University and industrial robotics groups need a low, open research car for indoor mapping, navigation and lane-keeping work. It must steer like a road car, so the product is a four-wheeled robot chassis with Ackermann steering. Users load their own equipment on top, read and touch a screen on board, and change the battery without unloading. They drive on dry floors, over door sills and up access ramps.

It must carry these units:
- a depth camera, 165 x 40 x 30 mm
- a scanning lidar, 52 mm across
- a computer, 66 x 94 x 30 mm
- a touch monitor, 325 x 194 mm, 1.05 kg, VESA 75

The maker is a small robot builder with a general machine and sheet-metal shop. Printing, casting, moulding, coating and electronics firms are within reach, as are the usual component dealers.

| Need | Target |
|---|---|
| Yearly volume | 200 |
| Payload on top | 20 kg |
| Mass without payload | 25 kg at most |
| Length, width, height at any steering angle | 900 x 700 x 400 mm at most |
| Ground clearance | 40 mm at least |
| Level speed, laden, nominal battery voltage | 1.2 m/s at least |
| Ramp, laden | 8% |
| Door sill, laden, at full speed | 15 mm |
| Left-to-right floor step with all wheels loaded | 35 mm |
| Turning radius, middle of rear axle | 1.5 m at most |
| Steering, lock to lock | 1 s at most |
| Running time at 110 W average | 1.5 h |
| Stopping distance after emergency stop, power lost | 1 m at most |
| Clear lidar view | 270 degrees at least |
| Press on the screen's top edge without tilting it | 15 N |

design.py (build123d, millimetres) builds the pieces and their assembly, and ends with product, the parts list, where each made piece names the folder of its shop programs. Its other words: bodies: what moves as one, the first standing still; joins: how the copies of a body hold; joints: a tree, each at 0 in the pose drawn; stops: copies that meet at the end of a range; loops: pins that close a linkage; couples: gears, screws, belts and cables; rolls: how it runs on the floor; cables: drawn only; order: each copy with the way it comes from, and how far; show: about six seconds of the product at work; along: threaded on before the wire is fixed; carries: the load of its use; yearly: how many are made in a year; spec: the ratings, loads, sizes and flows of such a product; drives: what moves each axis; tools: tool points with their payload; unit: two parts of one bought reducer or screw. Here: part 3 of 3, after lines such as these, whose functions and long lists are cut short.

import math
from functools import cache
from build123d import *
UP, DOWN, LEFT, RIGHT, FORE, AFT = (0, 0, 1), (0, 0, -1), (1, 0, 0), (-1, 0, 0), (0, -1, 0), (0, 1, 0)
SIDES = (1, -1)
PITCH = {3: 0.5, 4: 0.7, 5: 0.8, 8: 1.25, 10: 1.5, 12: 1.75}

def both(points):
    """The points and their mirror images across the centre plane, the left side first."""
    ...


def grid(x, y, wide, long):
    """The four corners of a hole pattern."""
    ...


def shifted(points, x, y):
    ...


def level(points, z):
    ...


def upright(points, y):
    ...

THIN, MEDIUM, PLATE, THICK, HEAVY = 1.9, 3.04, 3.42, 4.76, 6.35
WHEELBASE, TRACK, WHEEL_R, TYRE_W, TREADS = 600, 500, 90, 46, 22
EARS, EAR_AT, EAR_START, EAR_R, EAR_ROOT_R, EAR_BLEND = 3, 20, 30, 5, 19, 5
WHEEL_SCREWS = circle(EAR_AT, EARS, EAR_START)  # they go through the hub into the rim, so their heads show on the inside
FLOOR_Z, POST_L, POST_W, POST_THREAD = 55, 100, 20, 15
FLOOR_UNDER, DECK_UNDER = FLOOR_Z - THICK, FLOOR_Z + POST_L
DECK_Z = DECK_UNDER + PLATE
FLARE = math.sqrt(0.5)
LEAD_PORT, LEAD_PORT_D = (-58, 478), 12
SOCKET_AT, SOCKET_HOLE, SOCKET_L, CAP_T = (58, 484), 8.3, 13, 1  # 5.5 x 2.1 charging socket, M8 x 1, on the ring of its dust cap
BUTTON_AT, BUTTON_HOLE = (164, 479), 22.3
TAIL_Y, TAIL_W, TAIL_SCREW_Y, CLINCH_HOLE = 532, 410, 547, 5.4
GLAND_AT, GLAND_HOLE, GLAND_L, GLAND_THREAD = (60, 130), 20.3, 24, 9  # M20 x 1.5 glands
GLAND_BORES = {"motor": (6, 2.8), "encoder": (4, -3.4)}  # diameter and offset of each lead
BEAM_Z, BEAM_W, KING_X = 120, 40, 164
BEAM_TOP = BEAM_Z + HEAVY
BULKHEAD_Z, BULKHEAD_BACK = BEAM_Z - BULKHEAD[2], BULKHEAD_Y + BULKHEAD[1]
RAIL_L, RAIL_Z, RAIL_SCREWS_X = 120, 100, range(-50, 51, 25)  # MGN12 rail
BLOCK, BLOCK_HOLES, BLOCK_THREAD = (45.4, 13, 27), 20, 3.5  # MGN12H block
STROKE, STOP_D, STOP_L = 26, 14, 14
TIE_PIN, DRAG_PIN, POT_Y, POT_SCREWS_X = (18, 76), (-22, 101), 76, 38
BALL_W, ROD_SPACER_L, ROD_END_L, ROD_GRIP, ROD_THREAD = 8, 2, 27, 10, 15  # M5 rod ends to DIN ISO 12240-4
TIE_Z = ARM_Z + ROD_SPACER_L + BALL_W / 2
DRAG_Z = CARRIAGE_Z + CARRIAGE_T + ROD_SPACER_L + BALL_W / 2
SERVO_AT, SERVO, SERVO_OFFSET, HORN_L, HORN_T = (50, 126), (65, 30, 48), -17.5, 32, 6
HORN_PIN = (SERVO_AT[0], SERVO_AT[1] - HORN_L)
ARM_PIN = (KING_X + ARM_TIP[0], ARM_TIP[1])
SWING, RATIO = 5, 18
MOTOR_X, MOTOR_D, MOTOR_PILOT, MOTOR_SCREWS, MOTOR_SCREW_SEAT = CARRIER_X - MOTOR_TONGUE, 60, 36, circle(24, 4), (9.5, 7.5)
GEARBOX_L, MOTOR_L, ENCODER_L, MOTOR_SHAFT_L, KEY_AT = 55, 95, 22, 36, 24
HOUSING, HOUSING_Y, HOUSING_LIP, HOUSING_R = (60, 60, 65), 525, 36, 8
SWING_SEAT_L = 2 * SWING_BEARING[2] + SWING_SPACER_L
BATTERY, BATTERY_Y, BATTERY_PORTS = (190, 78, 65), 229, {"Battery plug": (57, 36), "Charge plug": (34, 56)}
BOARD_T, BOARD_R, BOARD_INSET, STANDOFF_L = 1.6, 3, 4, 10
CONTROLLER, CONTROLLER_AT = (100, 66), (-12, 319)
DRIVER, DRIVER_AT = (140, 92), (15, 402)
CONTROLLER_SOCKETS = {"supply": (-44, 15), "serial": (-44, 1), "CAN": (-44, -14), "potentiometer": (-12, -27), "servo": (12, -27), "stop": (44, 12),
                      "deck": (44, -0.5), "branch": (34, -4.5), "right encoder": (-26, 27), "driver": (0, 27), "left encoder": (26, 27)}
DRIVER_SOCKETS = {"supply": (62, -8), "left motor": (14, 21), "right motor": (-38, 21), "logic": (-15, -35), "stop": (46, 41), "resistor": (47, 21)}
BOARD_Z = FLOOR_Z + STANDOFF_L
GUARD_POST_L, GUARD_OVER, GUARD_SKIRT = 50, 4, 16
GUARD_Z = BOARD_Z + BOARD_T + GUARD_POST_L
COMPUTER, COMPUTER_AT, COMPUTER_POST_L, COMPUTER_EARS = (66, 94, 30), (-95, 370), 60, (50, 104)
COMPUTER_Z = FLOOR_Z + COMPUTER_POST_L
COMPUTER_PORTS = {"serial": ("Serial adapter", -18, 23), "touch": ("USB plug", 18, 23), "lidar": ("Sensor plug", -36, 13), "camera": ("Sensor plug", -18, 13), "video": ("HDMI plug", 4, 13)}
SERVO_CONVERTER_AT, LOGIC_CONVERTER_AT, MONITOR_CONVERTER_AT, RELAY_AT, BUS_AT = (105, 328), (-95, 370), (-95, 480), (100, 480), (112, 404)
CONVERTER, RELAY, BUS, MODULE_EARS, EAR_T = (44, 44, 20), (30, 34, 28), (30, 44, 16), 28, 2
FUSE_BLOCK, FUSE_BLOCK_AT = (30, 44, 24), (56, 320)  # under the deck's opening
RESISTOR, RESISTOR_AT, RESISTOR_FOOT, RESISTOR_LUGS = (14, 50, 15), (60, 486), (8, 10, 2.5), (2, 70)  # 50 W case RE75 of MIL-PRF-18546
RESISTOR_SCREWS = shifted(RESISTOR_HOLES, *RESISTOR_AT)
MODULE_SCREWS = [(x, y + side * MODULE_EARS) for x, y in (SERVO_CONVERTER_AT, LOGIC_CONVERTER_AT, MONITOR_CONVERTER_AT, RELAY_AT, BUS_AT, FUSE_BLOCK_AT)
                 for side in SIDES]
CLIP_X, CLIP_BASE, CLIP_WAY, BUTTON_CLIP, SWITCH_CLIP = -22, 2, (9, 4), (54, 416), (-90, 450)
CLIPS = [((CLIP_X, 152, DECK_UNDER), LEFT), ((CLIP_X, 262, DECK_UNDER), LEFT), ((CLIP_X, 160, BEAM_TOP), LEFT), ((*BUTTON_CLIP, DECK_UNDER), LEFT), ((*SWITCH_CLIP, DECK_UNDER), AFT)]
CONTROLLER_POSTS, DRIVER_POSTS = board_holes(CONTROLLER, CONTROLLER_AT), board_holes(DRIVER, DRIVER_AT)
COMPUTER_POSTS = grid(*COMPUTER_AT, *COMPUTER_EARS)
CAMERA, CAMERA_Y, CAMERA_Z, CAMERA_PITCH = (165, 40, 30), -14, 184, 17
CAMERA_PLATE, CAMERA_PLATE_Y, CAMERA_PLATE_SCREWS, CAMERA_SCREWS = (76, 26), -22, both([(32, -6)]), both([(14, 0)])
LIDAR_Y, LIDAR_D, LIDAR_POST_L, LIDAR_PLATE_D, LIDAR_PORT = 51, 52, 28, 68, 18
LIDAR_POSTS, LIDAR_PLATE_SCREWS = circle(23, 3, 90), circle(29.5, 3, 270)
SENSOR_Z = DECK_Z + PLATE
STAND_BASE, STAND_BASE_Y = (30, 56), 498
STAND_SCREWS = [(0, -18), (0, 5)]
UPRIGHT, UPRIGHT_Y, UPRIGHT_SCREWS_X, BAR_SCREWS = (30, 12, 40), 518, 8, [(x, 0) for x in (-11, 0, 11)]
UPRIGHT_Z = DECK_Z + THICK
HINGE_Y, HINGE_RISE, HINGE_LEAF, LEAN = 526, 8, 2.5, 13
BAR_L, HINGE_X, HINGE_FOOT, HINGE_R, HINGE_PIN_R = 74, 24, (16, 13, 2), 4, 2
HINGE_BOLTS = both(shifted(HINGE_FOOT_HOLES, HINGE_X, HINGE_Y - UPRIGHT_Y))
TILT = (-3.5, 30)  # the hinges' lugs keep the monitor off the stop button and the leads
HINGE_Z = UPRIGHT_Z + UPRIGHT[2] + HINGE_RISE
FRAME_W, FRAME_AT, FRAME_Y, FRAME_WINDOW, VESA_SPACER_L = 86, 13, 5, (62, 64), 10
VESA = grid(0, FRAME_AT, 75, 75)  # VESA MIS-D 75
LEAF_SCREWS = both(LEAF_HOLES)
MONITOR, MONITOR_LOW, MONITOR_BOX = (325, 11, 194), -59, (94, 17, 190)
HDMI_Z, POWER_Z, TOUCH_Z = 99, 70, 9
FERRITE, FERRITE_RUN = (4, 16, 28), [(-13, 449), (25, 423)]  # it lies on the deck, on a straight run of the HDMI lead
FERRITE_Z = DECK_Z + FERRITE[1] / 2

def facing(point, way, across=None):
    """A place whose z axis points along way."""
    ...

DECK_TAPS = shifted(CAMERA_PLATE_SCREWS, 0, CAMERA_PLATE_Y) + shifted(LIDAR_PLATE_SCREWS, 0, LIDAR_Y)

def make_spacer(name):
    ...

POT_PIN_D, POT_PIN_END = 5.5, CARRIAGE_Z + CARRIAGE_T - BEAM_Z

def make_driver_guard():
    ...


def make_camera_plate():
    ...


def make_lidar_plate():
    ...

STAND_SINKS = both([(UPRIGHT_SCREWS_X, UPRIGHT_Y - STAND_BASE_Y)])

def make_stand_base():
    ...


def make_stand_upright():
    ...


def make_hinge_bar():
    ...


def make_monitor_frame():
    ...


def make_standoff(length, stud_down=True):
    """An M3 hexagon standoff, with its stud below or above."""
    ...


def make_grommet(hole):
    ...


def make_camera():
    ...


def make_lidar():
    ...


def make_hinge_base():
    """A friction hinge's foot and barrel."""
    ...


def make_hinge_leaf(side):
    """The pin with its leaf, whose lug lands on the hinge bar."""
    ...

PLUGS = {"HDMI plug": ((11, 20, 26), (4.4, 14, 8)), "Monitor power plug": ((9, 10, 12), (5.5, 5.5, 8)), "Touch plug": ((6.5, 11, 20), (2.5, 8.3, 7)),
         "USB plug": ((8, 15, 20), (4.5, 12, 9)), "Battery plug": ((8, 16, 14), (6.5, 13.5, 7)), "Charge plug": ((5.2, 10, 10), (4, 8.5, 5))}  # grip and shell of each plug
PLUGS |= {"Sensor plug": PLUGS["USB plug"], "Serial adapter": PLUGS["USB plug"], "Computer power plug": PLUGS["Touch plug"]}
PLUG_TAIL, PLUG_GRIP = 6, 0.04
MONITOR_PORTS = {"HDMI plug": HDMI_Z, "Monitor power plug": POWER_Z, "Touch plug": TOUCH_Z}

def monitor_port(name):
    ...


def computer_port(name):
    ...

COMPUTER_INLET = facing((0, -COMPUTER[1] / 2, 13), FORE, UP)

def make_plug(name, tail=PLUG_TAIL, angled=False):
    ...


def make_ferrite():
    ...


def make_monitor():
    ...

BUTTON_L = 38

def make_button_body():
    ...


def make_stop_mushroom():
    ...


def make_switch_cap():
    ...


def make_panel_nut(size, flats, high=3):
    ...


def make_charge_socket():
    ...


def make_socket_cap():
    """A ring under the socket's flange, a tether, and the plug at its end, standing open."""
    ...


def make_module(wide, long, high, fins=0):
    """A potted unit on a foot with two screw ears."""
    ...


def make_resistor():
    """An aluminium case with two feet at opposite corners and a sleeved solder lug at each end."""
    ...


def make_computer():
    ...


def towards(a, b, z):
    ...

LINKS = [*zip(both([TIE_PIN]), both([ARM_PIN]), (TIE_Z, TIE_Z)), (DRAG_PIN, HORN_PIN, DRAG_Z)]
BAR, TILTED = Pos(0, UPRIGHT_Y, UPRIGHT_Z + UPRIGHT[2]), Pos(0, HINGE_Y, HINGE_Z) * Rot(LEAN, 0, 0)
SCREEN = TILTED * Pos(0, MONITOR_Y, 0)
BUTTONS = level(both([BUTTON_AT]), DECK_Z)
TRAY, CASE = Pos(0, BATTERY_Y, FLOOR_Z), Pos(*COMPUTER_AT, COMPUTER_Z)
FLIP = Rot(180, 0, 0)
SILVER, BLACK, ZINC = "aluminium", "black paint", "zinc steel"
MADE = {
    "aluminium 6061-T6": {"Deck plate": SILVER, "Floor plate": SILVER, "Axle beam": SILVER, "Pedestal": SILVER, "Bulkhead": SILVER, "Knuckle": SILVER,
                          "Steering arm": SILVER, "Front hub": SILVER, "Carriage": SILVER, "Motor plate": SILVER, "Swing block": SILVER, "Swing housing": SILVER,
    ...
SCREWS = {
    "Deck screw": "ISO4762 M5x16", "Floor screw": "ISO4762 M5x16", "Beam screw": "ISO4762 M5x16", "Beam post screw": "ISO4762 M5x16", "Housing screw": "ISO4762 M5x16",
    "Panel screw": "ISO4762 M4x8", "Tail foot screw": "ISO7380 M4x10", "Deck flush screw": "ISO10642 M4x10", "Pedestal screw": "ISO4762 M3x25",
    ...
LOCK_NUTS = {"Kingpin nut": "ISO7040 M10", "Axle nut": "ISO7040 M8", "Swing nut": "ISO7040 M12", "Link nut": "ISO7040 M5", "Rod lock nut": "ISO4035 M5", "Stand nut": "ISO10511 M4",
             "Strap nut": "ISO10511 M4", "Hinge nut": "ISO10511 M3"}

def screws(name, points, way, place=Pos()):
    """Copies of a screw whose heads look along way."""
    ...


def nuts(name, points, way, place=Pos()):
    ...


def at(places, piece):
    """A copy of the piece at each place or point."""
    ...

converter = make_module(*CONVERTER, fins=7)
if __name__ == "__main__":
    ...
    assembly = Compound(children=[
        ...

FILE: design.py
        Pos(*DRIVER_AT, GUARD_Z) * make_driver_guard(),  # Driver guard-1
        CASE * make_computer(),  # Computer-1
        *screws("Board screw", level(CONTROLLER_POSTS, BOARD_Z + BOARD_T) + level(DRIVER_POSTS, GUARD_Z + THIN) + level(COMPUTER_POSTS, COMPUTER_Z + EAR_T), UP),  # Board screw
        CASE * computer_port("serial") * make_plug("Serial adapter"),  # Serial adapter-1
        CASE * computer_port("touch") * make_plug("USB plug"),  # USB plug-1
        *at([CASE * computer_port(name) for name in ("lidar", "camera")], make_plug("Sensor plug")),  # Sensor plug
        CASE * COMPUTER_INLET * make_plug("Computer power plug"),  # Computer power plug-1
        Pos(*SERVO_CONVERTER_AT, FLOOR_Z) * converter,  # Servo converter-1
        Pos(*LOGIC_CONVERTER_AT, FLOOR_Z) * converter,  # Logic converter-1
        Pos(*MONITOR_CONVERTER_AT, FLOOR_Z) * converter,  # Monitor converter-1
        Pos(*RELAY_AT, FLOOR_Z) * make_module(*RELAY),  # Stop relay-1
        Pos(*BUS_AT, FLOOR_Z) * make_module(*BUS, fins=1),  # Bus terminal block-1
        Pos(*FUSE_BLOCK_AT, FLOOR_Z) * make_module(*FUSE_BLOCK),  # Fuse block-1
        Pos(*RESISTOR_AT, FLOOR_Z) * make_resistor(),  # Chopper resistor-1
        *screws("Resistor screw, thread lock", level(RESISTOR_SCREWS, FLOOR_Z + RESISTOR_FOOT[2]), UP),  # Resistor screw, thread lock
        *screws("Module screw, thread lock", level(MODULE_SCREWS, FLOOR_Z + EAR_T), UP),  # Module screw, thread lock
        Pos(*SOCKET_AT, DECK_Z + CAP_T) * make_charge_socket(),  # Charge socket-1
        Pos(*SOCKET_AT, DECK_Z) * make_socket_cap(),  # Charge socket cap-1
        facing((*SOCKET_AT, DECK_UNDER), DOWN) * make_panel_nut(8, 11, 2.5),  # Charge socket nut-1
        Pos(*BUTTONS[0]) * make_button_body(),  # Emergency stop button-1
        Pos(*BUTTONS[0]) * make_stop_mushroom(),  # Emergency stop head-1
        Pos(*BUTTONS[1]) * make_button_body(),  # Main switch-1
        Pos(*BUTTONS[1]) * make_switch_cap(),  # Main switch cap-1
        *at([facing(p, DOWN) for p in level(both([BUTTON_AT]), DECK_UNDER)], make_panel_nut(22, 26)),  # Button nut

        Pos(0, CAMERA_PLATE_Y, DECK_Z) * make_camera_plate(),  # Camera plate-1
        Pos(0, CAMERA_Y, CAMERA_Z) * make_camera(),  # Depth camera-1
        Pos(0, LIDAR_Y, DECK_Z) * make_lidar_plate(),  # Lidar plate-1
        Pos(0, LIDAR_Y, DECK_Z) * make_grommet(LIDAR_PORT),  # Lidar grommet-1
        Pos(*LEAD_PORT, DECK_Z) * FLIP * make_grommet(LEAD_PORT_D),  # Deck grommet-1
        *at(level(shifted(LIDAR_POSTS, 0, LIDAR_Y), SENSOR_Z), make_standoff(LIDAR_POST_L, stud_down=False)),  # Lidar standoff
        Pos(0, LIDAR_Y, SENSOR_Z + LIDAR_POST_L) * make_lidar(),  # Lidar-1
        *screws("Camera screw", level(shifted(CAMERA_SCREWS, 0, CAMERA_PLATE_Y), DECK_UNDER), DOWN),  # Camera screw
        *screws("Lidar screw", level(shifted(LIDAR_POSTS, 0, LIDAR_Y), DECK_Z), DOWN),  # Lidar screw
        *screws("Sensor plate screw", level(DECK_TAPS, SENSOR_Z), UP),  # Sensor plate screw

        Pos(0, STAND_BASE_Y, DECK_Z) * make_stand_base(),  # Stand base-1
        *screws("Stand screw", level(shifted(STAND_SCREWS, 0, STAND_BASE_Y), UPRIGHT_Z), UP),  # Stand screw
        *nuts("Stand nut", level(shifted(STAND_SCREWS, 0, STAND_BASE_Y), DECK_UNDER), DOWN),  # Stand nut
        Pos(0, UPRIGHT_Y, UPRIGHT_Z) * make_stand_upright(),  # Stand upright-1
        *screws("Upright screw", level(shifted(STAND_SINKS, 0, STAND_BASE_Y), DECK_Z), DOWN),  # Upright screw
        BAR * make_hinge_bar(),  # Hinge bar-1
        *screws("Hinge bar screw", level(BAR_SCREWS, PLATE), UP, BAR),  # Hinge bar screw
        *at(both([(HINGE_X, HINGE_Y, HINGE_Z)]), make_hinge_base()),  # Hinge base
        *screws("Hinge screw", level(HINGE_BOLTS, PLATE + HINGE_FOOT[2]), UP, BAR),  # Hinge screw
        *nuts("Hinge nut", level(HINGE_BOLTS, 0), DOWN, BAR),  # Hinge nut
        TILTED * make_hinge_leaf(1),  # Left hinge leaf-1
        TILTED * make_hinge_leaf(-1),  # Right hinge leaf-1
        *screws("Leaf screw", upright(LEAF_SCREWS, FRAME_Y - HINGE_LEAF), FORE, TILTED),  # Leaf screw
        TILTED * facing((0, FRAME_Y + MEDIUM, 0), FORE, LEFT) * make_monitor_frame(),  # Monitor frame-1
        *at([TILTED * facing(p, AFT) for p in upright(VESA, FRAME_Y + MEDIUM)], make_spacer("Monitor spacer")),  # Monitor spacer
        *screws("Monitor screw", upright(VESA, FRAME_Y), FORE, TILTED),  # Monitor screw
        SCREEN * make_monitor(),  # Monitor-1
        *at([SCREEN * monitor_port("HDMI plug"), CASE * computer_port("video")], make_plug("HDMI plug")),  # HDMI plug
        SCREEN * monitor_port("Monitor power plug") * make_plug("Monitor power plug", angled=True),  # Monitor power plug-1
        SCREEN * monitor_port("Touch plug") * make_plug("Touch plug"),  # Touch plug-1
        towards(*FERRITE_RUN, FERRITE_Z) * facing((math.dist(*FERRITE_RUN) / 2, 0, 0), LEFT) * make_ferrite(),  # Ferrite core-1
    ])


def thread(d, start, end, male=False, pitch=None):
    return {"male": male, "d": d, "pitch": pitch or PITCH[d], "from": list(start), "to": list(end)}


def threads(d, points, way, depth):
    """Tapped holes of a bought unit, in the face that looks along way."""
    return [thread(d, p, [a - depth * w for a, w in zip(p, way)]) for p in points]


def unit(name, finish, material, grams, **more):
    return {"bought": name, "finish": finish, "material": material, "grams": grams, **more}


def standoff(length, finish, stud_down=True):
    foot, top = (0, 0, 0), (0, 0, length)
    ends = [thread(3, foot, (0, 0, -5), True), *threads(3, [top], UP, 7)] if stud_down else [thread(3, top, (0, 0, length + 5), True), *threads(3, [foot], DOWN, 7)]
    return unit(f"hexagon standoff M3 x {length}, male-female", finish, "brass", round(length / 6 + 0.2, 1), threads=ends)


def n(name, *numbers):
    """The names of these copies."""
    return [f"{name}-{k}" for k in numbers or [1]]


def to(last, first=1):
    return range(first, last + 1)


def put(copies, way, travel=30, **more):
    return {"put": copies, "from": list(way), "travel": travel, **more}


def group(name, *steps):
    return {"group": name, "steps": list(steps)}


GEARMOTOR = "planetary gearbox motor 60 mm, brushed 24 V 100 W 3150 rpm, 18:1, with 500-line encoder and suppression capacitors"
SERVO_NAME = "digital servo 70 kg cm and 300 degrees/s at 7.4 V, 65 x 30 x 48 case, metal gears, 180 degrees, with potentiometer"
WHEEL = "robot wheel 180 x 46, solid rubber tyre on a five-spoke rim with brass inserts and centre cap"
GUIDE, POT = "profile rail MGN12 x 120 with block MGN12H", "slide potentiometer 10 k, 60 mm travel"
ROD_END, HINGE = "rod end SI5 M5 female", "torque hinge 1.3 N m with stop lug, sold as a left and right pair"
SAVER = "servo saver, 18-tooth spline, 32 mm arm, sprung cam set to 4.5 N m"
STOP_BUTTON, MAIN_SWITCH = "emergency stop button 22 mm, latching, normally closed, 24 V 5 A", "main switch 22 mm, latching mushroom, 24 V 5 A"
THRUST = "thrust ball bearing 51103, 17 x 30 x 9"
BUTTON_THREAD = [thread(22, (0, 0, 0), (0, 0, -16), True, 1)]
TILT_WAY = (0, -math.cos(math.radians(LEAN)), -math.sin(math.radians(LEAN)))
TILT_BACK = tuple(-v for v in TILT_WAY)

BOUGHT = {
    **{name: {"bought": code, "finish": "blackened steel" if name in ("Hinge screw", "Leaf screw") else "stainless steel"} for name, code in (SCREWS | LOCK_NUTS).items()},
    "Deck washer": {"bought": "ISO7089 M5"}, "Panel washer": {"bought": "ISO7089 M4"}, "Clinch nut": {"bought": "CLINCH M4"},
    "Strap washer": {"bought": "ISO7089 M4"}, "Strap stud": {"bought": "STUD M4x12"}, "Dowel": {"bought": "ISO2338 4x10"},
    "Axle bearing inner ring": {"bought": "BEARING 6001"}, "Axle bearing outer ring": {"bought": "BEARING 6001"},
    "Swing bearing inner ring": {"bought": "BEARING 6004"}, "Swing bearing outer ring": {"bought": "BEARING 6004"},
    "Axle washer": unit("heavy washer DIN 7349 8.4 x 21 x 4", ZINC, "steel", 9), "Swing washer": unit("hardened washer 13 x 26 x 5", ZINC, "steel", 16),
    "Carriage washer": unit("heavy washer DIN 7349 3.2 x 9 x 1", ZINC, "steel", 0.4),
    "Kingpin washer": unit("large washer ISO 7093 M10", ZINC, "steel", 12),
    "Hub end washer": unit("shaft end washer 5.3 x 18 x 2", ZINC, "steel", 4),
    "Hub key": unit("parallel key DIN 6885 A 4 x 4 x 18", "steel", "steel", 2),
    "Circlip": unit("internal circlip DIN 472 28 x 1.2", "blackened steel", "spring steel", 2, flexible=True),
    "Thrust bearing race": unit(THRUST, "steel", "steel", 16), "Thrust bearing washer": unit(THRUST, "steel", "steel", 9),
    "Kingpin bush": unit("oiled sintered bronze bush 17 x 21 x 12", "bronze", "sintered bronze", 10),
    "Slot nut": unit("T-slot nut M4 for slot 6, with spring ball", ZINC, "steel", 2, threads=[thread(4, (0, 0, -0.4), (0, 0, -5.2))]),
    "Angle bracket": unit("die-cast angle bracket 24 x 19 x 17", "chrome", "zinc", 14),
    "Cable gland": unit("cable gland M20 x 1.5 with split two-hole insert", "black plastic", "PA6", 10, threads=[thread(20, (0, 0, 0), (0, 0, -GLAND_THREAD), True, 1.5)]),
    "Gland nut": unit("lock nut M20 x 1.5", "black plastic", "PA6", 2, threads=[thread(20, (0, 0, 0), (0, 0, 6), pitch=1.5)]),
    "Cable clip": unit("self-adhesive cable clip, releasable", "black plastic", "PA6", 1),
    "Lidar grommet": unit("rubber grommet 18 x 3.5, bore 14", "black rubber", "rubber", 1),
    "Deck grommet": unit("split rubber grommet 12 x 3.5, bore 8", "black rubber", "rubber", 0.5),
    "Swing buffer": unit("rubber buffer 20 x 30 with M4 insert", "black rubber", "rubber", 14, threads=threads(4, [(0, 0, 0)], UP, 8)),
    "Steering stop": unit("polyurethane bumper sleeve 14 x 14 with steel core", "black plastic", "TPU", 8),
    "Wheel rim": unit(WHEEL, "silver paint", "PA6-GF30", 270, inside="black plastic", threads=threads(4, level(WHEEL_SCREWS, 0), DOWN, 10)),
    "Tyre": unit(WHEEL, "#3a3a3a rubber", "rubber", 330), "Wheel cap": unit(WHEEL, "black plastic", "ABS", 4),
    "Gearbox": unit(GEARMOTOR, "steel", "steel", 480, threads=threads(5, level(MOTOR_SCREWS, 0), UP, 10)),
    "Gearbox output": unit(GEARMOTOR, "steel", "steel", 250, threads=threads(5, [(0, 0, MOTOR_SHAFT_L)], UP, 12)),
    "Motor stator": unit(GEARMOTOR, "black paint", "steel", 690), "Motor rotor": unit(GEARMOTOR, "copper", "steel", 450),
    "Motor encoder": unit(GEARMOTOR, "black plastic", "ABS", 30),
    "Steering servo": unit(SERVO_NAME, "black plastic", "aluminium", 148),
    "Servo output": unit(SERVO_NAME, "steel", "steel", 12, threads=threads(3, [(0, 0, -23)], DOWN, 9)),
    "Servo saver hub": unit(SAVER, "blackened steel", "steel", 40), "Servo saver arm": unit(SAVER, SILVER, "aluminium", 9, threads=threads(5, [(0, -HORN_L, 0)], DOWN, HORN_T)),
    "Steering rail": unit(GUIDE, "steel", "steel", 78),
    "Rail block": unit(GUIDE, "steel", "steel", 54, threads=threads(3, upright(grid(0, 0, BLOCK_HOLES, BLOCK_HOLES), BLOCK[1]), AFT, BLOCK_THREAD)),
    "Steering potentiometer": unit(POT, ZINC, "steel", 14, threads=threads(3, both([(POT_SCREWS_X, 0, 0)]), UP, 7)),
    "Potentiometer wiper": unit(POT, ZINC, "steel", 7, threads=threads(3, [(0, 0, POT_PIN_END)], DOWN, 8)),

    "Rod end": unit(ROD_END, ZINC, "steel", 14, threads=threads(5, [(ROD_END_L, 0, 0)], LEFT, 14)), "Rod end ball": unit(ROD_END, "chrome", "steel", 4),
    "Battery": unit("lithium-ion battery 22.2 V 10 Ah with protection board, thermistor and fused charge port", "#1f4fa0 plastic", "PVC", 1600),
    "Battery plug": unit("XT60 plug", "yellow plastic", "PA6", 4), "Charge plug": unit("XT30 plug", "yellow plastic", "PA6", 1),
    "Battery pad": unit("self-adhesive foam strip 20 x 5", "black foam", "foam", 0.4),
    "Board standoff": standoff(STANDOFF_L, "brass"), "Computer standoff": standoff(COMPUTER_POST_L, "brass"), "Lidar standoff": standoff(LIDAR_POST_L, BLACK, False),
    "Guard standoff": standoff(GUARD_POST_L, "brass"),
    "Computer": unit("single-board Linux computer in a finned case, 5 V 15 W by USB-C, four USB-A sockets, HDMI", BLACK, "aluminium", 190),
    "Servo converter": unit("step-down converter 24 V to 7.4 V 8 A", SILVER, "aluminium", 65),
    "Logic converter": unit("step-down converter 24 V to 5 V 5 A", SILVER, "aluminium", 65),
    "Monitor converter": unit("step-down converter 24 V to 12 V 3 A", SILVER, "aluminium", 65),
    "Stop relay": unit("power relay 40 A, 24 V coil, flange mount", "black plastic", "PBT-GF30", 40),
    "Bus terminal block": unit("bus terminal block, 2 poles x 5 ways, 40 A, covered", "black plastic", "PBT-GF30", 45),
    "Fuse block": unit("blade fuse block, 2 ways, flange mount, covered, with 30 A and 3 A fuses", "black plastic", "PBT-GF30", 30),
    "Chopper resistor": unit("aluminium-clad wirewound resistor 3.3 ohm 50 W", "black paint", "aluminium", 35),
    "Charge socket": {"bought": "JACK 5.5x2.1", "finish": "black plastic"},
    "Charge socket cap": unit("tethered dust cap for a 5.5 x 2.1 socket", "black rubber", "rubber", 0.5),
    "Charge socket nut": unit("panel nut M8 x 1", "chrome", "brass", 1, threads=[thread(8, (0, 0, 0), (0, 0, 2.5), pitch=1)]),
    "Button nut": unit("panel nut M22 x 1", "chrome", "brass", 5, threads=[thread(22, (0, 0, 0), (0, 0, 3), pitch=1)]),
    "Emergency stop button": unit(STOP_BUTTON, "black plastic", "PA6", 30, threads=BUTTON_THREAD), "Emergency stop head": unit(STOP_BUTTON, "#e0362c plastic", "PA6", 12),
    "Main switch": unit(MAIN_SWITCH, "chrome", "brass", 45, threads=BUTTON_THREAD), "Main switch cap": unit(MAIN_SWITCH, "#e0362c plastic", "aluminium", 14),
    "Depth camera": unit("structured-light depth camera 165 x 40 x 30, USB 5 V 2.4 W", "black plastic", "ABS", 300,
                         threads=threads(3, level(shifted(CAMERA_SCREWS, 0, CAMERA_PLATE_Y - CAMERA_Y), SENSOR_Z - CAMERA_Z), DOWN, 7)),
    "Lidar": unit("360 degree lidar scanner, 25 m, 5 V 1 W", "black plastic", "PC", 60, threads=threads(3, level(LIDAR_POSTS, 0), DOWN, 7)),
    "Hinge base": unit(HINGE, "blackened steel", "steel", 7), **{f"{hand} hinge leaf": unit(HINGE, "blackened steel", "steel", 10) for hand in ("Left", "Right")},
    "Monitor": unit("14 inch touch monitor, 12 V 10 W, VESA 75", "#22252b paint", "aluminium", 1050, threads=threads(4, upright(VESA, 0), FORE, 9)),
    "HDMI plug": unit("HDMI plug, moulded on its lead", "black plastic", "PVC", 8),
    "Monitor power plug": unit("angled DC plug 5.5 x 2.1, moulded on its lead", "black plastic", "PVC", 4),
    "Ferrite core": unit("ferrite core, moulded on the HDMI lead", "black plastic", "PVC", 14),
    "Touch plug": unit("USB-C plug, moulded on its lead", "white plastic", "PVC", 3), "USB plug": unit("USB-A plug, moulded on its lead", "white plastic", "PVC", 5),
    "Sensor plug": unit("USB-A plug, moulded on its lead", "black plastic", "PVC", 5), "Computer power plug": unit("USB-C plug, moulded on its lead", "black plastic", "PVC", 3),
    "Serial adapter": unit("USB-A plug with CH340 bridge to 3.3 V UART, moulded on its lead", "white plastic", "PVC", 6),
}
PIECES = {name: {"folder": name.lower().replace(" ", "_"), "material": material, "finish": finish} for material, names in MADE.items() for name, finish in names.items()} | BOUGHT

# ---------------------------------------------------------------- what moves

HANDS = {1: "left", 2: "right"}


def pair(name, k):
    """The two copies on side k."""
    return n(name, 2 * k - 1, 2 * k)


def wheel(k):
    return n("Wheel rim", k) + n("Tyre", k) + n("Wheel cap", k) + n("Wheel screw, thread lock", *to(EARS * k, EARS * (k - 1) + 1))


def servo_angle(travel):
    """The horn's angle at which the slider has moved so far."""
    reach, pin = math.dist(DRAG_PIN, HORN_PIN), (DRAG_PIN[0] + travel - SERVO_AT[0], DRAG_PIN[1] - SERVO_AT[1])
    span = math.hypot(*pin)
    return math.degrees(math.atan2(pin[0], -pin[1]) + math.acos((span ** 2 + HORN_L ** 2 - reach ** 2) / (2 * span * HORN_L)))


BODIES = {
    "frame": n("Floor plate"),
    "rear axle": [*n("Rear carrier"), *n("Swing block"), *n("Swing shaft"), *n("Swing inner spacer"), *n("Swing block screw, thread lock", *to(6)),
                  *n("Motor plate screw, thread lock", *to(8)), *n("Motor screw, thread lock", *to(8)),
                  *[c for name in ("Swing bearing inner ring", "Swing washer", "Swing nut", "Motor plate", "Gearbox", "Motor stator", "Motor encoder") for c in n(name, 1, 2)]],
    # The servo saver turns as one with the servo until a knock lifts its cam
    "horn": [*n("Servo output"), *n("Servo saver hub"), *n("Servo saver arm"), *n("Horn screw, thread lock"), *n("Horn bolt, thread lock"), *n("Rod end ball", 6), *n("Rod spacer", 6)],
    "drag link": n("Drag link") + pair("Rod end", 3) + pair("Rod lock nut", 3),
    "slider": [*n("Carriage"), *n("Rail block"), *n("Carriage washer", *to(4)), *n("Carriage screw, thread lock", *to(4)), *n("Potentiometer wiper"),
               *n("Wiper screw, thread lock"), *n("Rod end ball", 1, 3, 5), *n("Rod spacer", 1, 3, 5), *n("Link bolt", 1, 2, 3), *n("Link nut", 1, 2, 3)],
    "monitor": [*n("Monitor"), *n("Monitor frame"), *n("Left hinge leaf"), *n("Right hinge leaf"), *n("Leaf screw", *to(4)), *n("Monitor spacer", *to(4)), *n("Monitor screw", *to(4)),
                *[f"{p}-1" for p in MONITOR_PORTS]],
}
LOCKS = [round(servo_angle(way * STROKE), 1) for way in (-1, 1)]
JOINTS = [
    {"name": "axle swing", "type": "hinge", "on": "frame", "moves": "rear axle", "at": [0, HOUSING_Y - SWING_SEAT_L / 2, WHEEL_R], "axis": AFT,
     "range": [-SWING, SWING], "holds_by": "load"},  # the ground sets it
    {"name": "steering", "type": "hinge", "on": "frame", "moves": "horn", "at": [*SERVO_AT, BEAM_Z - 10], "axis": UP, "range": LOCKS},
    {"name": "drag link", "type": "hinge", "on": "horn", "moves": "drag link", "at": [*HORN_PIN, DRAG_Z], "axis": UP},
    {"name": "slider", "type": "slide", "on": "frame", "moves": "slider", "at": [0, BULKHEAD_BACK + 4, RAIL_Z], "axis": LEFT, "range": [-STROKE, STROKE]},
    {"name": "monitor tilt", "type": "hinge", "on": "frame", "moves": "monitor", "at": [0, HINGE_Y, HINGE_Z], "axis": LEFT, "range": TILT, "holds_by": ["Hinge base-1", "Left hinge leaf-1"]},
]
LOOPS = [{"between": ["drag link", "slider"], "at": [*DRAG_PIN, DRAG_Z], "type": "ball"}]
for (k, hand), side in zip(HANDS.items(), SIDES):
    BODIES |= {
        f"{hand} tie rod": n("Tie rod", k) + pair("Rod end", k) + pair("Rod lock nut", k),
        f"{hand} knuckle": [*[f"{name}-{k}" for name in ("Knuckle", "Steering arm", "Axle outer spacer", "Circlip")], *n("Link bolt", 3 + k), *n("Link nut", 3 + k),
                            *n("Arm screw, thread lock", *to(4 * k, 4 * k - 3)),
                            *[c for name in ("Kingpin bush", "Thrust bearing race", "Axle bearing outer ring", "Dowel") for c in pair(name, k)],
                            *n("Rod end ball", 2 * k), *n("Rod spacer", 2 * k)],
        f"{hand} front wheel": [*[f"{name}-{k}" for name in ("Front axle", "Front hub", "Axle inner spacer", "Hub spacer", "Clamp screw, thread lock", "Axle washer", "Axle nut")],
                                *n("Hub key", k + 2), *pair("Axle bearing inner ring", k), *wheel(k)],
        f"{hand} rear wheel": [*[f"{name}-{k}" for name in ("Gearbox output", "Drive hub", "Hub key", "Hub end washer", "Hub end screw, thread lock")], *wheel(k + 2)],
        f"{hand} rotor": n("Motor rotor", k),
    }
    # The kingpins have no stops of their own: the slider's stops hold them to 30 degrees on the inner wheel and 22 on the outer.
    JOINTS += [
        {"name": f"{hand} kingpin", "type": "hinge", "on": "frame", "moves": f"{hand} knuckle", "at": [side * KING_X, 0, WHEEL_R], "axis": UP},
        {"name": f"{hand} tie rod", "type": "hinge", "on": "slider", "moves": f"{hand} tie rod", "at": [side * TIE_PIN[0], TIE_PIN[1], TIE_Z], "axis": UP},
        {"name": f"{hand} front wheel", "type": "hinge", "on": f"{hand} knuckle", "moves": f"{hand} front wheel", "at": [side * (KING_X + 29), 0, WHEEL_R], "axis": LEFT},
        {"name": f"{hand} rear wheel", "type": "hinge", "on": "rear axle", "moves": f"{hand} rear wheel", "at": [side * (MOTOR_X - 8), WHEELBASE, WHEEL_R], "axis": LEFT},
        {"name": f"{hand} rotor", "type": "hinge", "on": "rear axle", "moves": f"{hand} rotor", "at": [side * (MOTOR_X - GEARBOX_L - MOTOR_L / 2), WHEELBASE, WHEEL_R], "axis": LEFT},
    ]
    LOOPS += [{"between": [f"{hand} tie rod", f"{hand} knuckle"], "at": [side * ARM_PIN[0], ARM_PIN[1], TIE_Z], "type": "ball"}]

JOINS = [
    *[[c, "Tail panel-1", "press"] for c in n("Clinch nut", *to(6))],
    ["Lidar grommet-1", "Lidar plate-1", "snap"],
    ["Deck grommet-1", "Deck plate-1", "snap"],
    ["Ferrite core-1", "Deck plate-1", "rests"],  # it lies on the deck and is held by its lead
    *[[c, "Battery tray-1", "press"] for c in n("Clinch nut", 7, 8) + n("Strap stud", *to(4))],
    *[[c, seat, "press"] for k, seat in enumerate(("Steering arm-1", "Steering arm-2", "Floor plate-1"), 1) for c in pair("Dowel", k)],
    *[[f"Cable clip-{k}", "Deck plate-1" if z == DECK_UNDER else "Axle beam-1", "glue"] for k, ((_, _, z), _) in enumerate(CLIPS, 1)],
    *[[c, "Swing shaft-1", "press"] for c in n("Swing bearing inner ring", 1, 2)],
    *[[c, f"Knuckle-{k}", "press"] for k in HANDS for c in pair("Kingpin bush", k)],
    *[[c, f"Front axle-{k}", "press"] for k in HANDS for c in pair("Axle bearing inner ring", k)],
    *[[f"Circlip-{k}", f"Knuckle-{k}", "snap"] for k in HANDS],
    *[[f"Front hub-{k}", f"Front axle-{k}", "clamp"] for k in HANDS],
    *[[c, f"Battery strap-{k}", "glue"] for k in HANDS for c in pair("Battery pad", k)],
    *[[f"Wheel cap-{k}", f"Wheel rim-{k}", "press"] for k in to(4)],
    *[[c, "Computer-1", "press"] for c in n("Serial adapter") + n("USB plug") + n("Sensor plug", 1, 2) + n("HDMI plug", 2) + n("Computer power plug")],
    *[[f"{plug}-1", "Battery-1", "press"] for plug in BATTERY_PORTS],
    *[[f"{plug}-1", "Monitor-1", "press"] for plug in MONITOR_PORTS],
]

# ---------------------------------------------------------------- order of assembly


def knuckle_steps(k, out):
    return [
        group(f"axle {k}", {"put": n("Front axle", k)},
              put(n("Axle bearing inner ring", 2 * k - 1) + n("Axle bearing outer ring", 2 * k - 1), out, 85), put(n("Axle inner spacer", k), out, 80),
              put(n("Axle outer spacer", k), out, 80), put(n("Axle bearing inner ring", 2 * k) + n("Axle bearing outer ring", 2 * k), out, 70)),
        group(f"arm {k}", {"put": n("Steering arm", k)}, put(pair("Dowel", k), UP)),
        group(f"knuckle {k}", {"put": n("Knuckle", k)}, put(n("Kingpin bush", 2 * k - 1), UP), put(n("Kingpin bush", 2 * k), DOWN), put([f"@axle {k}"], out, 40),
              put(n("Circlip", k), out, 65), put([f"@arm {k}"], DOWN), put(n("Arm screw, thread lock", *to(4 * k, 4 * k - 3)), DOWN),
              put(n("Thrust bearing race", 2 * k - 1) + n("Thrust bearing washer", 2 * k - 1), UP), put(n("Thrust bearing race", 2 * k) + n("Thrust bearing washer", 2 * k), DOWN),
              put(n("Kingpin", k), DOWN, 90)),
    ]


def link_steps(k, rod):
    a, b, _ = LINKS[k - 1]
    way = (*[(q - p) / math.dist(a, b) for p, q in zip(a, b)], 0)
    back = tuple(-v for v in way)
    return group(f"link {k}", {"put": [rod]}, put(n("Rod lock nut", 2 * k - 1), back), put(n("Rod lock nut", 2 * k), way),
                 put(n("Rod end", 2 * k - 1) + n("Rod end ball", 2 * k - 1), back), put(n("Rod end", 2 * k) + n("Rod end ball", 2 * k), way))


def motor_steps(k, out):
    return group(f"drive {k}", {"put": [f"{name}-{k}" for name in ("Gearbox", "Gearbox output", "Motor stator", "Motor rotor", "Motor encoder")]},
                 put(n("Motor plate", k), out, 40), put(n("Motor screw, thread lock", *to(4 * k, 4 * k - 3)), out), put(n("Hub key", k), UP, 40))


def wheel_steps(k, hub, out):
    inward = tuple(-v for v in out)
    return [group(f"wheel {k}", {"put": n("Wheel rim", k) + n("Tyre", k)}, put([hub], inward, 40), put(wheel(k)[3:], inward, 40)), put([f"@wheel {k}"], out, 70)]


def panel_steps(k, side):
    return [put(n("Side panel", k), (side, 0, 0), 80), *[step for name in ("Panel washer", "Panel screw") for step in (
        put(n(name, *to(6 * k - 2, 6 * k - 5)), (side, 0, 0)), put(pair(name, 3 * k), (side * FLARE, -FLARE, 0)))]]


ORDER = [
    *knuckle_steps(1, LEFT), *knuckle_steps(2, RIGHT), link_steps(1, "Tie rod-1"), link_steps(2, "Tie rod-2"), link_steps(3, "Drag link-1"),
    group("front axle", {"put": n("Bulkhead")}, put(n("Steering rail"), AFT), put(n("Rail screw", *to(5)), AFT), put(n("Rail block"), LEFT, 100), put(n("Carriage"), AFT),
          put(n("Carriage washer", *to(4)), AFT, 50), put(n("Carriage screw, thread lock", *to(4)), AFT, 50),
          put(n("Pedestal"), FORE), put(n("Pedestal screw", *to(4)), FORE),
          put(n("Link bolt", 1, 2), UP, 50), put(n("Rod spacer", 1, 3), DOWN), put(["@link 1"], DOWN), put(["@link 2"], DOWN), put(n("Link nut", 1, 2), DOWN),
          put(n("Rod spacer", 5), UP), put(["@link 3"], UP), put(n("Link bolt", 3), UP), put(n("Link nut", 3), DOWN)),
    group("beam", {"put": n("Axle beam")}, put(n("Steering servo") + n("Servo output"), DOWN, 50), put(n("Servo screw", *to(4)), DOWN),
          put(n("Servo saver hub") + n("Servo saver arm"), DOWN), put(n("Horn screw, thread lock"), DOWN, 40),
          put(n("Steering stop", 1, 2), DOWN), put(n("Stop screw, thread lock", 1, 2), DOWN),
          put(n("Steering potentiometer") + n("Potentiometer wiper"), DOWN), put(n("Potentiometer screw", 1, 2), UP), put(n("Beam post", 1, 2), DOWN), put(n("Beam screw", 5, 6), UP),
          put(n("Cable clip", 3), UP)),
    group("steering", {"put": ["@front axle"]}, put(n("Rod spacer", 6), UP), put(["@beam"], UP, 70), put(n("Beam screw", *to(4)), UP),
          put(n("Horn bolt, thread lock"), DOWN), put(n("Wiper screw, thread lock"), DOWN),
          put(n("Rod spacer", 2, 4), DOWN), put(["@knuckle 1"], DOWN, 90), put(["@knuckle 2"], DOWN, 90), put(n("Kingpin washer", 1, 2), UP), put(n("Kingpin nut", 1, 2), UP),
          put(n("Link bolt", 4, 5), DOWN), put(n("Link nut", 4, 5), UP)),
    group("swing shaft", {"put": n("Swing shaft")}, put(n("Swing bearing inner ring", 2) + n("Swing bearing outer ring", 2), FORE, 80), put(n("Swing inner spacer"), FORE, 70),
          put(n("Swing outer spacer"), FORE, 70), put(n("Swing bearing inner ring") + n("Swing bearing outer ring"), FORE, 40), put(n("Swing washer"), FORE), put(n("Swing nut"), FORE)),
    group("swing", {"put": n("Swing housing")}, put(["@swing shaft"], AFT, 80), put(n("Swing cover"), AFT, 140), put(n("Cover screw", *to(4)), AFT)),
    group("tail", {"put": n("Tail panel")}, put(n("Clinch nut", *to(4)), UP, 10), put(n("Clinch nut", 5, 6), DOWN, 10),
          put(n("Cable gland", 1, 2), FORE), put(n("Gland nut", 1, 2), AFT)),
    motor_steps(1, LEFT), motor_steps(2, RIGHT),
    group("rear axle", {"put": n("Rear carrier")}, put(n("Swing block"), UP, 60),
          put(n("Swing block screw, thread lock", *to(4)), FORE), put(n("Swing block screw, thread lock", 5, 6), DOWN),
          put(["@drive 1"], UP, 70), put(["@drive 2"], UP, 70), put(n("Motor plate screw, thread lock", *to(4)), FORE), put(n("Motor plate screw, thread lock", *to(8, 5)), DOWN)),
    group("lidar", {"put": n("Lidar")}, put(n("Lidar standoff", *to(3)), DOWN), put(n("Lidar plate"), DOWN), put(n("Lidar screw", *to(3)), DOWN), put(n("Lidar grommet"), DOWN, 10)),
    group("hinges", {"put": n("Hinge bar")}, put(n("Hinge base", 1) + n("Left hinge leaf"), UP), put(n("Hinge base", 2) + n("Right hinge leaf"), UP),
          put(n("Hinge screw", *to(4)), UP), put(n("Hinge nut", *to(4)), DOWN)),
    group("stand", {"put": n("Stand base")}, put(n("Stand upright"), UP), put(n("Upright screw", 1, 2), DOWN),
          put(["@hinges"], UP), put(n("Hinge bar screw", *to(3)), UP)),
    group("deck", {"put": n("Deck plate")}, put(["@lidar"], UP), put(n("Sensor plate screw", 3, 4, 5), UP, 12),
          put(n("Camera plate"), UP), put(n("Sensor plate screw", 1, 2), UP), put(n("Depth camera"), UP), put(n("Camera screw", 1, 2), DOWN),
          put(["@stand"], UP), put(n("Stand screw", 1, 2), UP), put(n("Stand nut", 1, 2), DOWN), put(n("Swing buffer", 1, 2), DOWN), put(n("Deck flush screw", 3, 4), UP),
          put(n("Emergency stop button") + n("Emergency stop head"), UP, 50), put(n("Main switch") + n("Main switch cap"), UP, 50), put(n("Button nut", 1, 2), DOWN, 50),
          put(n("Charge socket cap"), UP), put(n("Charge socket"), UP, 40), put(n("Charge socket nut"), DOWN),
          put(n("Cable clip", 1, 2, 4, 5), DOWN), put(n("Deck grommet"), UP, 10)),
    *[group(f"strap {k}", {"put": n("Battery strap", k)}, put(pair("Battery pad", k), DOWN, 70)) for k in HANDS],
    group("battery", {"put": n("Battery tray")}, put(n("Clinch nut", 7, 8), UP), put(n("Strap stud", *to(4)), DOWN), put(n("Battery"), UP),
          put(["@strap 1"], UP, 70), put(["@strap 2"], UP, 70), put(n("Strap washer", *to(4)), UP, 80), put(n("Strap nut", *to(4)), UP, 80)),
    {"put": n("Floor plate")}, put(pair("Dowel", 3), UP),
    put(n("Angle bracket", *to(4)), UP), put(n("Bracket foot screw", *to(4)), UP),
    put(["@steering"], AFT, 40), put(n("Beam post screw", 1, 2), DOWN), put(n("Bracket screw", *to(4)), FORE),
    put([f"{name}-1" for name in ("Servo converter", "Logic converter", "Monitor converter", "Stop relay", "Bus terminal block", "Fuse block", "Chopper resistor")], UP, 110),
    put(n("Module screw, thread lock", *to(12)) + n("Resistor screw, thread lock", 1, 2), UP, 110), put(n("Tray guide"), UP, 110), put(n("Guide screw", *to(4)), UP, 110),
    put(["@swing"], UP), put(n("Housing screw", *to(4)), DOWN), put(["@tail"], AFT, 130), put(n("Tail foot screw", *to(4)), DOWN),
    put(["@rear axle"], AFT, 100), put(n("Swing washer", 2), AFT), put(n("Swing nut", 2), AFT),
    put(n("Post", *to(8)), UP), put(n("Floor screw", *to(8)), DOWN),
    put(n("Board standoff", *to(8)) + n("Computer standoff", *to(4)), UP), put(n("Controller board") + n("Driver board"), UP), put(n("Board screw", *to(4)), UP),
    put(n("Guard standoff", *to(4)), UP), put(n("Driver guard"), UP), put(n("Computer"), UP), put(n("Board screw", *to(12, 5)), UP),
    put(n("Computer power plug"), FORE), put(n("Serial adapter"), LEFT),
    put(["@battery"], RIGHT, 300), put(n("Tray screw", 1, 2), DOWN),
    put(n("Slot nut", 2, 4, 6, 7, 9, 11), UP, 100), put(n("Slot nut", 1, 3, 5, 8, 10, 12), UP), *panel_steps(1, 1), *panel_steps(2, -1),
    put(["@deck"], UP, 60), put(n("Deck washer", *to(8)), UP), put(n("Deck screw", *to(8)), UP), put(n("Deck flush screw", 1, 2), UP),
    # The deck lifts off with its leads: they end in plugs that are reached through its opening or at the monitor.
    *[{"put": copies, "path": [[20, 0, 0], [0, 0, 60]]} for copies in (n("Sensor plug", 1), n("HDMI plug", 2), n("USB plug"))],
    {"put": n("Sensor plug", 2), "path": [[45, 0, 0], [0, 0, 60]]},
    *[{"put": n(plug), "path": [[0, 24, 0], [-12, 0, 0], [0, 0, 100]]} for plug in BATTERY_PORTS],
    put(n("Monitor frame"), TILT_BACK),
    *[{"put": copies, "path": [[way * v for v in TILT_WAY], [0, -40, 0], [0, 0, 120]]} for copies, way in ((n("Leaf screw", *to(4)), 8), (n("Monitor screw", *to(4)), 24))],
    put(n("Monitor spacer", *to(4)), TILT_BACK), put(n("Monitor"), TILT_BACK), put([f"{plug}-1" for plug in MONITOR_PORTS], RIGHT), put(n("Ferrite core"), UP),
    *[step for k, out in ((1, LEFT), (2, RIGHT)) for step in (
        put(n("Hub spacer", k), out, 70), put(n("Hub key", k + 2), DOWN), *wheel_steps(k, f"Front hub-{k}", out), put(n("Axle washer", k), out), put(n("Axle nut", k), out),
        put(n("Clamp screw, thread lock", k), FORE if k == 1 else AFT), put(n("Wheel cap", k), out),
        *wheel_steps(k + 2, f"Drive hub-{k}", out), put(n("Hub end washer", k), out), put(n("Hub end screw, thread lock", k), out, 40), put(n("Wheel cap", k + 2), out))],
]

# ---------------------------------------------------------------- harness below the deck


def lead(d, finish, *corners, start=None, bend=3.3):
    """A cable along corners, rounded to bend diameters; start names a moving body that holds its first end."""
    points = [Vector(p) for p in corners]
    ways = [(b - a).normalized() for a, b in zip(points, points[1:])]
    through = [(start or "frame", points[0], ways[0])]
    for point, a, b in zip(points[1:], ways, ways[1:]):
        back = bend * d * math.tan(math.radians(a.get_angle(b)) / 2)
        through += [("frame", point - a * back, a), ("frame", point + b * back, b)]
    through += [("frame", points[-1], ways[-1])]
    return {"d": d, "finish": finish, "through": [[body, [round(v, 2) for v in p], [round(v, 4) for v in w]] for body, p, w in through]}


def looped(cable, body, *points):
    """The cable with a free loop ahead of it, which starts on a moving body; points are (place, direction)."""
    return cable | {"through": [[body, [round(v, 2) for v in p], [round(v, 4) for v in Vector(w).normalized()]] for p, w in points] + cable["through"]}


def rise(end, z):
    """From a terminal straight up or down to height z."""
    return end, (*end[:2], z)


def drop(end, z):
    return rise(end, z)[::-1]


def controller(socket, y=0):
    return (*shifted([CONTROLLER_SOCKETS[socket]], CONTROLLER_AT[0], CONTROLLER_AT[1] + y)[0], BOARD_Z + BOARD_T)


def driver(socket, x=0, y=0):
    return (*shifted([DRIVER_SOCKETS[socket]], DRIVER_AT[0] + x, DRIVER_AT[1] + y)[0], BOARD_Z + BOARD_T)


def terminal(place, high, x, y):
    return (place[0] + x, place[1] + y, FLOOR_Z + high)


def bus(pole, way):
    return terminal(BUS_AT, BUS[2], -8 * pole, 8 * way)


def relay(x, y):
    return terminal(RELAY_AT, RELAY[2], x, y)


def converter_end(place, x, y):
    return terminal(place, CONVERTER[2], 20 * x, y)


def button(side, x, y):
    return (side * BUTTON_AT[0] + x, BUTTON_AT[1] + y, DECK_Z - BUTTON_L)


def computer(port, run):
    """The last straight run of a lead, into its plug at the computer."""
    plug, place = (COMPUTER_PORTS[port][0], computer_port(port)) if port in COMPUTER_PORTS else ("Computer power plug", COMPUTER_INLET)
    return [tuple((CASE * place * Pos(0, 0, PLUGS[plug][0][2] + PLUG_TAIL + z)).position) for z in (run, 0)]


def on_monitor(x, z):
    return (SCREEN * Pos(x, MONITOR_BOX[1] / 2, z)).position


def monitor_plug(name):
    return on_monitor(-MONITOR_BOX[0] / 2 - PLUGS[name][0][2] - PLUG_TAIL, MONITOR_PORTS[name]), RIGHT


def axle_lead(kind, finish, side, x, z, *corners):
    """From a motor's tail in a free bow to its gland."""
    d, offset = GLAND_BORES[kind]
    gland_x, gland_z = side * (GLAND_AT[0] + offset), GLAND_AT[1]
    return looped(lead(d, finish, (gland_x, TAIL_Y + GLAND_THREAD + 1, gland_z), (gland_x, TAIL_Y - GLAND_L - 8, gland_z), *corners), "rear axle",
                  ((side * x, WHEELBASE, z), UP), ((side * x, WHEELBASE - 21, z + 21), FORE))


def pack(plug, x=0):
    return (BATTERY_PORTS[plug][0] + x, BATTERY_Y + BATTERY[1] / 2 + PLUGS[plug][0][2], FLOOR_Z + THIN + BATTERY_PORTS[plug][1])


def onward(end, y):
    """From a terminal straight along the robot to y."""
    return end, (end[0], y, end[2])


def fuse(x, y):
    return terminal(FUSE_BLOCK_AT, FUSE_BLOCK[2], x, y)


def resistor_lug(end):
    return terminal(RESISTOR_AT, (RESISTOR[2] + RESISTOR_LUGS[0]) / 2, 0, end * (RESISTOR_LUGS[1] / 2 - 2))


def button_lead(side, *corners):
    """From a button up to the deck's underside, through its clips and down to the deck plug on the controller."""
    x, z = BUTTON_CLIP[0] + 2 * side, 130 - 3 * side
    return lead(3.5, YELLOW, *rise(button(side, 0, 0), 106), (side * 138, 462, 106), (side * 138, 462, UNDER_DECK), *corners, (x, SWITCH_CLIP[1], UNDER_DECK), (x, 400, UNDER_DECK),
                (x, 350, z), *drop(controller("deck", 4 * side), z))


RED, DARK, GREY, WHITE, YELLOW = "red plastic", "black rubber", "grey plastic", "white plastic", "yellow plastic"
SERVO_END = (SERVO_AT[0] + SERVO[0] / 2 + SERVO_OFFSET, SERVO_AT[1], BEAM_Z + 24)
UNDER_DECK, ON_SHELF = DECK_UNDER - CLIP_BASE - CLIP_WAY[1] / 2, BEAM_TOP + CLIP_BASE + CLIP_WAY[1] / 2
MONITOR_DOWN = (0, math.sin(math.radians(LEAN)), -math.cos(math.radians(LEAN)))
POWER_GRIP, (LEAD_X, LEAD_Y) = PLUGS["Monitor power plug"][0], LEAD_PORT
POWER_END = on_monitor(-MONITOR_BOX[0] / 2 - POWER_GRIP[2] / 2, POWER_Z - POWER_GRIP[1] / 2 - PLUG_TAIL)

# Rails
#   22.2 V, 30 A fuse: battery, fuse block, 40 A stop relay; 4 mm2 single cores. Switched from there: motor driver (2 x 5.5 A rated, 2 x 15 A for seconds; 4 mm2)
#     and servo converter (2.6 A; 2.5 mm2). All returns meet on the bus block. Charged at 3 A through the deck's socket and the pack's protection board.
#   22.2 V, 3 A fuse: through the controller's deck plug to the main switch, and on to the 5 V and 12 V converters and the stop circuit (1.8 A in all); 0.5 mm2.
#     No traction current passes a button: with the main switch off, the stop relay is open.
#   7.4 V, 8 A: steering servo (7 A stalled).   12 V, 3 A: monitor.   5 V, 5 A: computer (3 A, with camera, lidar, touch and the serial link on its USB) and controller (0.3 A).
#   3.3 V, on the controller: processor, inertial sensor, CAN, both encoders and the steering potentiometer.
# Drives and inputs
#   Each gearmotor: a full bridge of the driver, through a changeover brake relay, 2 x 1.5 mm2; its encoder: a controller timer, 4 cores.
#   Steering servo: pulse from the controller, supply from its converter. Potentiometer: controller ADC, 3 cores.
# Stop circuit
#   Emergency stop: normally closed, between the main switch and the coils of the stop relay and both brake relays, so two contacts in series cut each motor.
#     The controller switches the coils' return and senses their feed, so release alone restarts nothing.
#   Braking without power: a dropped brake relay lays its motor across 1 ohm (11 A at top speed). 40 kg stop from 1.65 m/s in 0.5 m, and creep at under 0.2 m/s
#     on an 8 % ramp; there is no mechanical brake.
#   Precharge: the coils' feed fills the driver's capacitors through 22 ohm. The controller measures the driver's rail: it closes the relays only above 90 % of the feed,
#     and never again if the rail stays up during a stop (a welded contact).
#   Braking energy that the pack refuses: the driver's chopper lays 3.3 ohm across its rail from 27 V (220 W).
CABLES = [
    lead(4, RED, *onward(pack("Battery plug", -3.6), FUSE_BLOCK_AT[1] - 17), fuse(-2.6, -17)),  # battery to fuse block
    lead(4, DARK, *onward(pack("Battery plug", 3.6), 294), (96, 300, 106), (120, 340, 106), *drop(bus(-1, -2), 106)),  # battery return
    lead(4, DARK, *rise((*SOCKET_AT, DECK_Z + CAP_T - SOCKET_L), 133), (66, 440, 133), (66, 330, 133), *onward(pack("Charge plug"), 298)[::-1]),  # charging pair
    lead(4, RED, *rise(fuse(9, 17), 96), (94, 346, 96), (94, 432, 96), *drop(relay(9, -10), 100)),  # 30 A fuse to relay contact
    lead(4, RED, *rise(relay(-9, -10), 107), (92, 424, 107), *drop(driver("supply", y=3.6), 107)),  # relay to driver
    lead(4, DARK, *rise(bus(-1, -1), 102), *drop(driver("supply", y=-3.6), 102)),  # driver return
    lead(3.4, RED, *rise(relay(-2, -10), 122), (98, 380, 122), *drop(converter_end(SERVO_CONVERTER_AT, -1, 8), 122)),  # relay to servo converter
    lead(3.4, DARK, *rise(bus(-1, 0), 86), (138, 388, 86), *drop(converter_end(SERVO_CONVERTER_AT, 1, 18), 88)),  # servo converter return
    *[lead(2.4, DARK, *rise(driver("resistor", 2 * end), 92), (RESISTOR_AT[0] + 10 * end, 440, 92), *drop(resistor_lug(end), 92)) for end in SIDES],  # chopper resistor, 0.75 mm2 to each lug
    lead(2, RED, *rise(fuse(-9, 17), 90), (36, 308, 90), *drop(controller("branch", -2), 90)),  # 3 A fuse to the controller's branch plug
    lead(2, RED, *rise(controller("branch", 2), 90), (40, 356, 92), (84, 372, 90), *drop(bus(1, -2), 90)),  # switched branch to bus
    button_lead(-1, (-112, SWITCH_CLIP[1], UNDER_DECK)),  # main switch, 2 cores
    button_lead(1),  # emergency stop, 2 cores
    lead(3, YELLOW, *rise(controller("stop"), 124), (40, 345, 124), (76, 400, 124), *drop(relay(-9, 10), 124)),  # controller to the stop relay's coil, 2 cores
    lead(3, YELLOW, *rise(relay(9, 10), 113), (76, 462, 113), *drop(driver("stop"), 100)),  # on to the brake relays' coils, 2 cores
    lead(2, RED, *rise(bus(1, 0), 113), *drop(converter_end(LOGIC_CONVERTER_AT, -1, 16), 110)),  # bus to 5 V converter
    lead(2, DARK, *rise(bus(-1, 1), 113), (-40, 408, 113), *drop(converter_end(LOGIC_CONVERTER_AT, 1, 8), 100)),  # 5 V converter return
    lead(2, RED, *rise(bus(1, 2), 140), (70, 456, 140), (-40, 458, 126), (-95, 456, 112), *drop(converter_end(MONITOR_CONVERTER_AT, -1, -8), 100)),  # bus to 12 V converter
    lead(2, DARK, *rise(bus(-1, 2), 143), (76, 496, 143), *drop(converter_end(MONITOR_CONVERTER_AT, 1, 12), 143)),  # 12 V converter return
    lead(3.5, DARK, *rise(converter_end(LOGIC_CONVERTER_AT, -1, -14), 98), (COMPUTER_AT[0], 283, 98), *computer("power", 14)),  # 5 V pair to computer
    lead(3, DARK, *rise(converter_end(LOGIC_CONVERTER_AT, 1, -4), 88), *drop(controller("supply"), 88)),  # 5 V pair to controller
    lead(3, WHITE, *rise(controller("serial"), 104), (-8, 320, 104), (-8, 320, 138), *computer("serial", 14)),  # serial adapter's lead: TX, RX and ground
    lead(4, GREY, *rise(controller("driver"), 92), *drop(driver("logic"), 92), bend=3),  # bridge signals and rail sense, 9 cores
    lead(4, DARK, SERVO_END, (96, SERVO_AT[1], SERVO_END[2]), (104, 200, 135), *drop(converter_end(SERVO_CONVERTER_AT, -1, -14), 135)),  # servo supply pair
    lead(2, YELLOW, (*SERVO_END[:2], SERVO_END[2] - 6), (84, SERVO_AT[1], SERVO_END[2] - 6), (84, 190, 133), *drop(controller("servo"), 133)),  # servo pulse
    lead(3, YELLOW, (42, POT_Y, BEAM_Z - 4), (92, POT_Y, BEAM_Z - 4), (92, 104, 132), (30, 98, 140), (CLIP_X, 98, 140), (CLIP_X, 140, ON_SHELF), (CLIP_X, 180, ON_SHELF),
         *drop(controller("potentiometer"), ON_SHELF)),  # potentiometer
    *[axle_lead("motor", DARK, side, 69, WHEEL_R + MOTOR_D / 2, (side * 38, 456, 100), *drop(driver(f"{hand} motor"), 100)) for hand, side in zip(HANDS.values(), SIDES)],
    *[axle_lead("encoder", GREY, side, 52, WHEEL_R + 23, (side * 38, 468, 115), (side * 22, 450, 108), (side * 12, 420, 107), (side * 20, 390, 104), *drop(controller(f"{hand} encoder"), 90))
      for hand, side in zip(HANDS.values(), SIDES)],
    lead(4, DARK, (36, 4, CAMERA_Z - 10), (36, 22, CAMERA_Z - 16), (50, 52, 170), (32, 70, 178), (3, LIDAR_Y, 178), (3, LIDAR_Y, 142), (CLIP_X + 2, 100, UNDER_DECK),
         (CLIP_X + 2, 280, UNDER_DECK), (2, 320, 140), *computer("camera", 38)),  # camera
    lead(3, DARK, *rise((-3, LIDAR_Y, SENSOR_Z + LIDAR_POST_L), 138), (CLIP_X - 2.5, 90, UNDER_DECK), (CLIP_X - 2.5, 290, UNDER_DECK), *computer("lidar", 12)),  # lidar
    looped(lead(4, DARK, (-74, 478, 163), (-55, 452, 162), *level(FERRITE_RUN, FERRITE_Z), (44, 392, 166), (40, 362, 146), *computer("video", 30)), "monitor",
           monitor_plug("HDMI plug"), (on_monitor(-130, 45), MONITOR_DOWN)),  # HDMI
    looped(lead(3, DARK, (-92, 484, 176), (-80, 480, 170), (LEAD_X, LEAD_Y - 2, 170), (LEAD_X, LEAD_Y - 2, 143), (-75, 464, 132),
                converter_end(MONITOR_CONVERTER_AT, 1, -16)), "monitor",
           (POWER_END, MONITOR_DOWN), (on_monitor(-85, 22), Vector(MONITOR_DOWN) + (-2, 0, 0)), (on_monitor(-116, -6), MONITOR_DOWN)),  # 12 V pair to monitor
    looped(lead(3.5, WHITE, (-82, 490, 176), (-72, 485, 172), (LEAD_X + 0.5, LEAD_Y + 1.6, 172), (LEAD_X + 0.5, LEAD_Y + 1.6, 137), (LEAD_X + 4, 440, 138), (-16, 412, 138),
                *computer("touch", 20)), "monitor",
           monitor_plug("Touch plug"), (on_monitor(-97, -12), MONITOR_DOWN)),  # touch USB
]

product = {
    "name": "Ackermann steering wheeled robot chassis",
    "yearly": 200,
    "pieces": PIECES,
    "bodies": BODIES,
    "joins": JOINS,
    "joints": JOINTS,
    "loops": LOOPS,
    "stops": [
        {"joint": "axle swing", "at": -SWING, "between": ["Rear carrier-1", "Swing buffer-1"]}, {"joint": "axle swing", "at": SWING, "between": ["Rear carrier-1", "Swing buffer-2"]},
        {"joint": "slider", "at": STROKE, "between": ["Carriage-1", "Steering stop-1"]}, {"joint": "slider", "at": -STROKE, "between": ["Carriage-1", "Steering stop-2"]},
        {"joint": "monitor tilt", "at": TILT[0], "between": ["Monitor-1", "Deck plate-1"]}, {"joint": "monitor tilt", "at": TILT[1], "between": ["Left hinge leaf-1", "Hinge bar-1"]},
    ],
    "couples": [{"follows": f"{hand} rotor", "drive": f"{hand} rear wheel", "ratio": RATIO, "between": [f"Motor rotor-{k}", f"Gearbox output-{k}"], "unit": True}
                for k, hand in HANDS.items()],
    "drives": [  # The wheels' speed is that at 24 V; the pack runs from 25.2 V full to 19 V empty.
        *[{"joint": f"{hand} rear wheel", "by": [f"Motor stator-{k}", f"Motor rotor-{k}"], "rated": 4.2, "peak": 12, "speed": 1050, "brake": False} for k, hand in HANDS.items()],
        {"joint": "steering", "by": ["Steering servo-1", "Servo output-1"], "rated": 2, "peak": 6.9, "speed": 300, "brake": False},
    ],
    "rolls": {"along": FORE, "wheels": [[f"{hand} {axle} wheel", f"Tyre-{k + first}"] for axle, first in (("front", 0), ("rear", 2)) for k, hand in HANDS.items()]},
    "tools": [{"on": "Deck plate-1", "at": [0, 250, DECK_Z], "payload_kg": 20}],
    "carries": [{"on": ["Deck plate-1"], "newtons": 200}],
    "cables": CABLES,
    "order": ORDER,
    "show": [{"move": {"roll": 300}, "seconds": 1.2}, {"move": {"steering": 50, "roll": 450}, "seconds": 1}, {"move": {"steering": -50, "roll": 700}, "seconds": 1.5},
             {"move": {"steering": 0, "monitor tilt": 25}, "seconds": 1}, {"move": {"monitor tilt": 0, "roll": 0}, "seconds": 1.6}],
    "spec": {"size": [TRACK + TYRE_W, WHEELBASE + 2 * WHEEL_R, 353], "grams": 20000, "volts": 22.2, "watts": 110, "run_hours": 1.5},
}
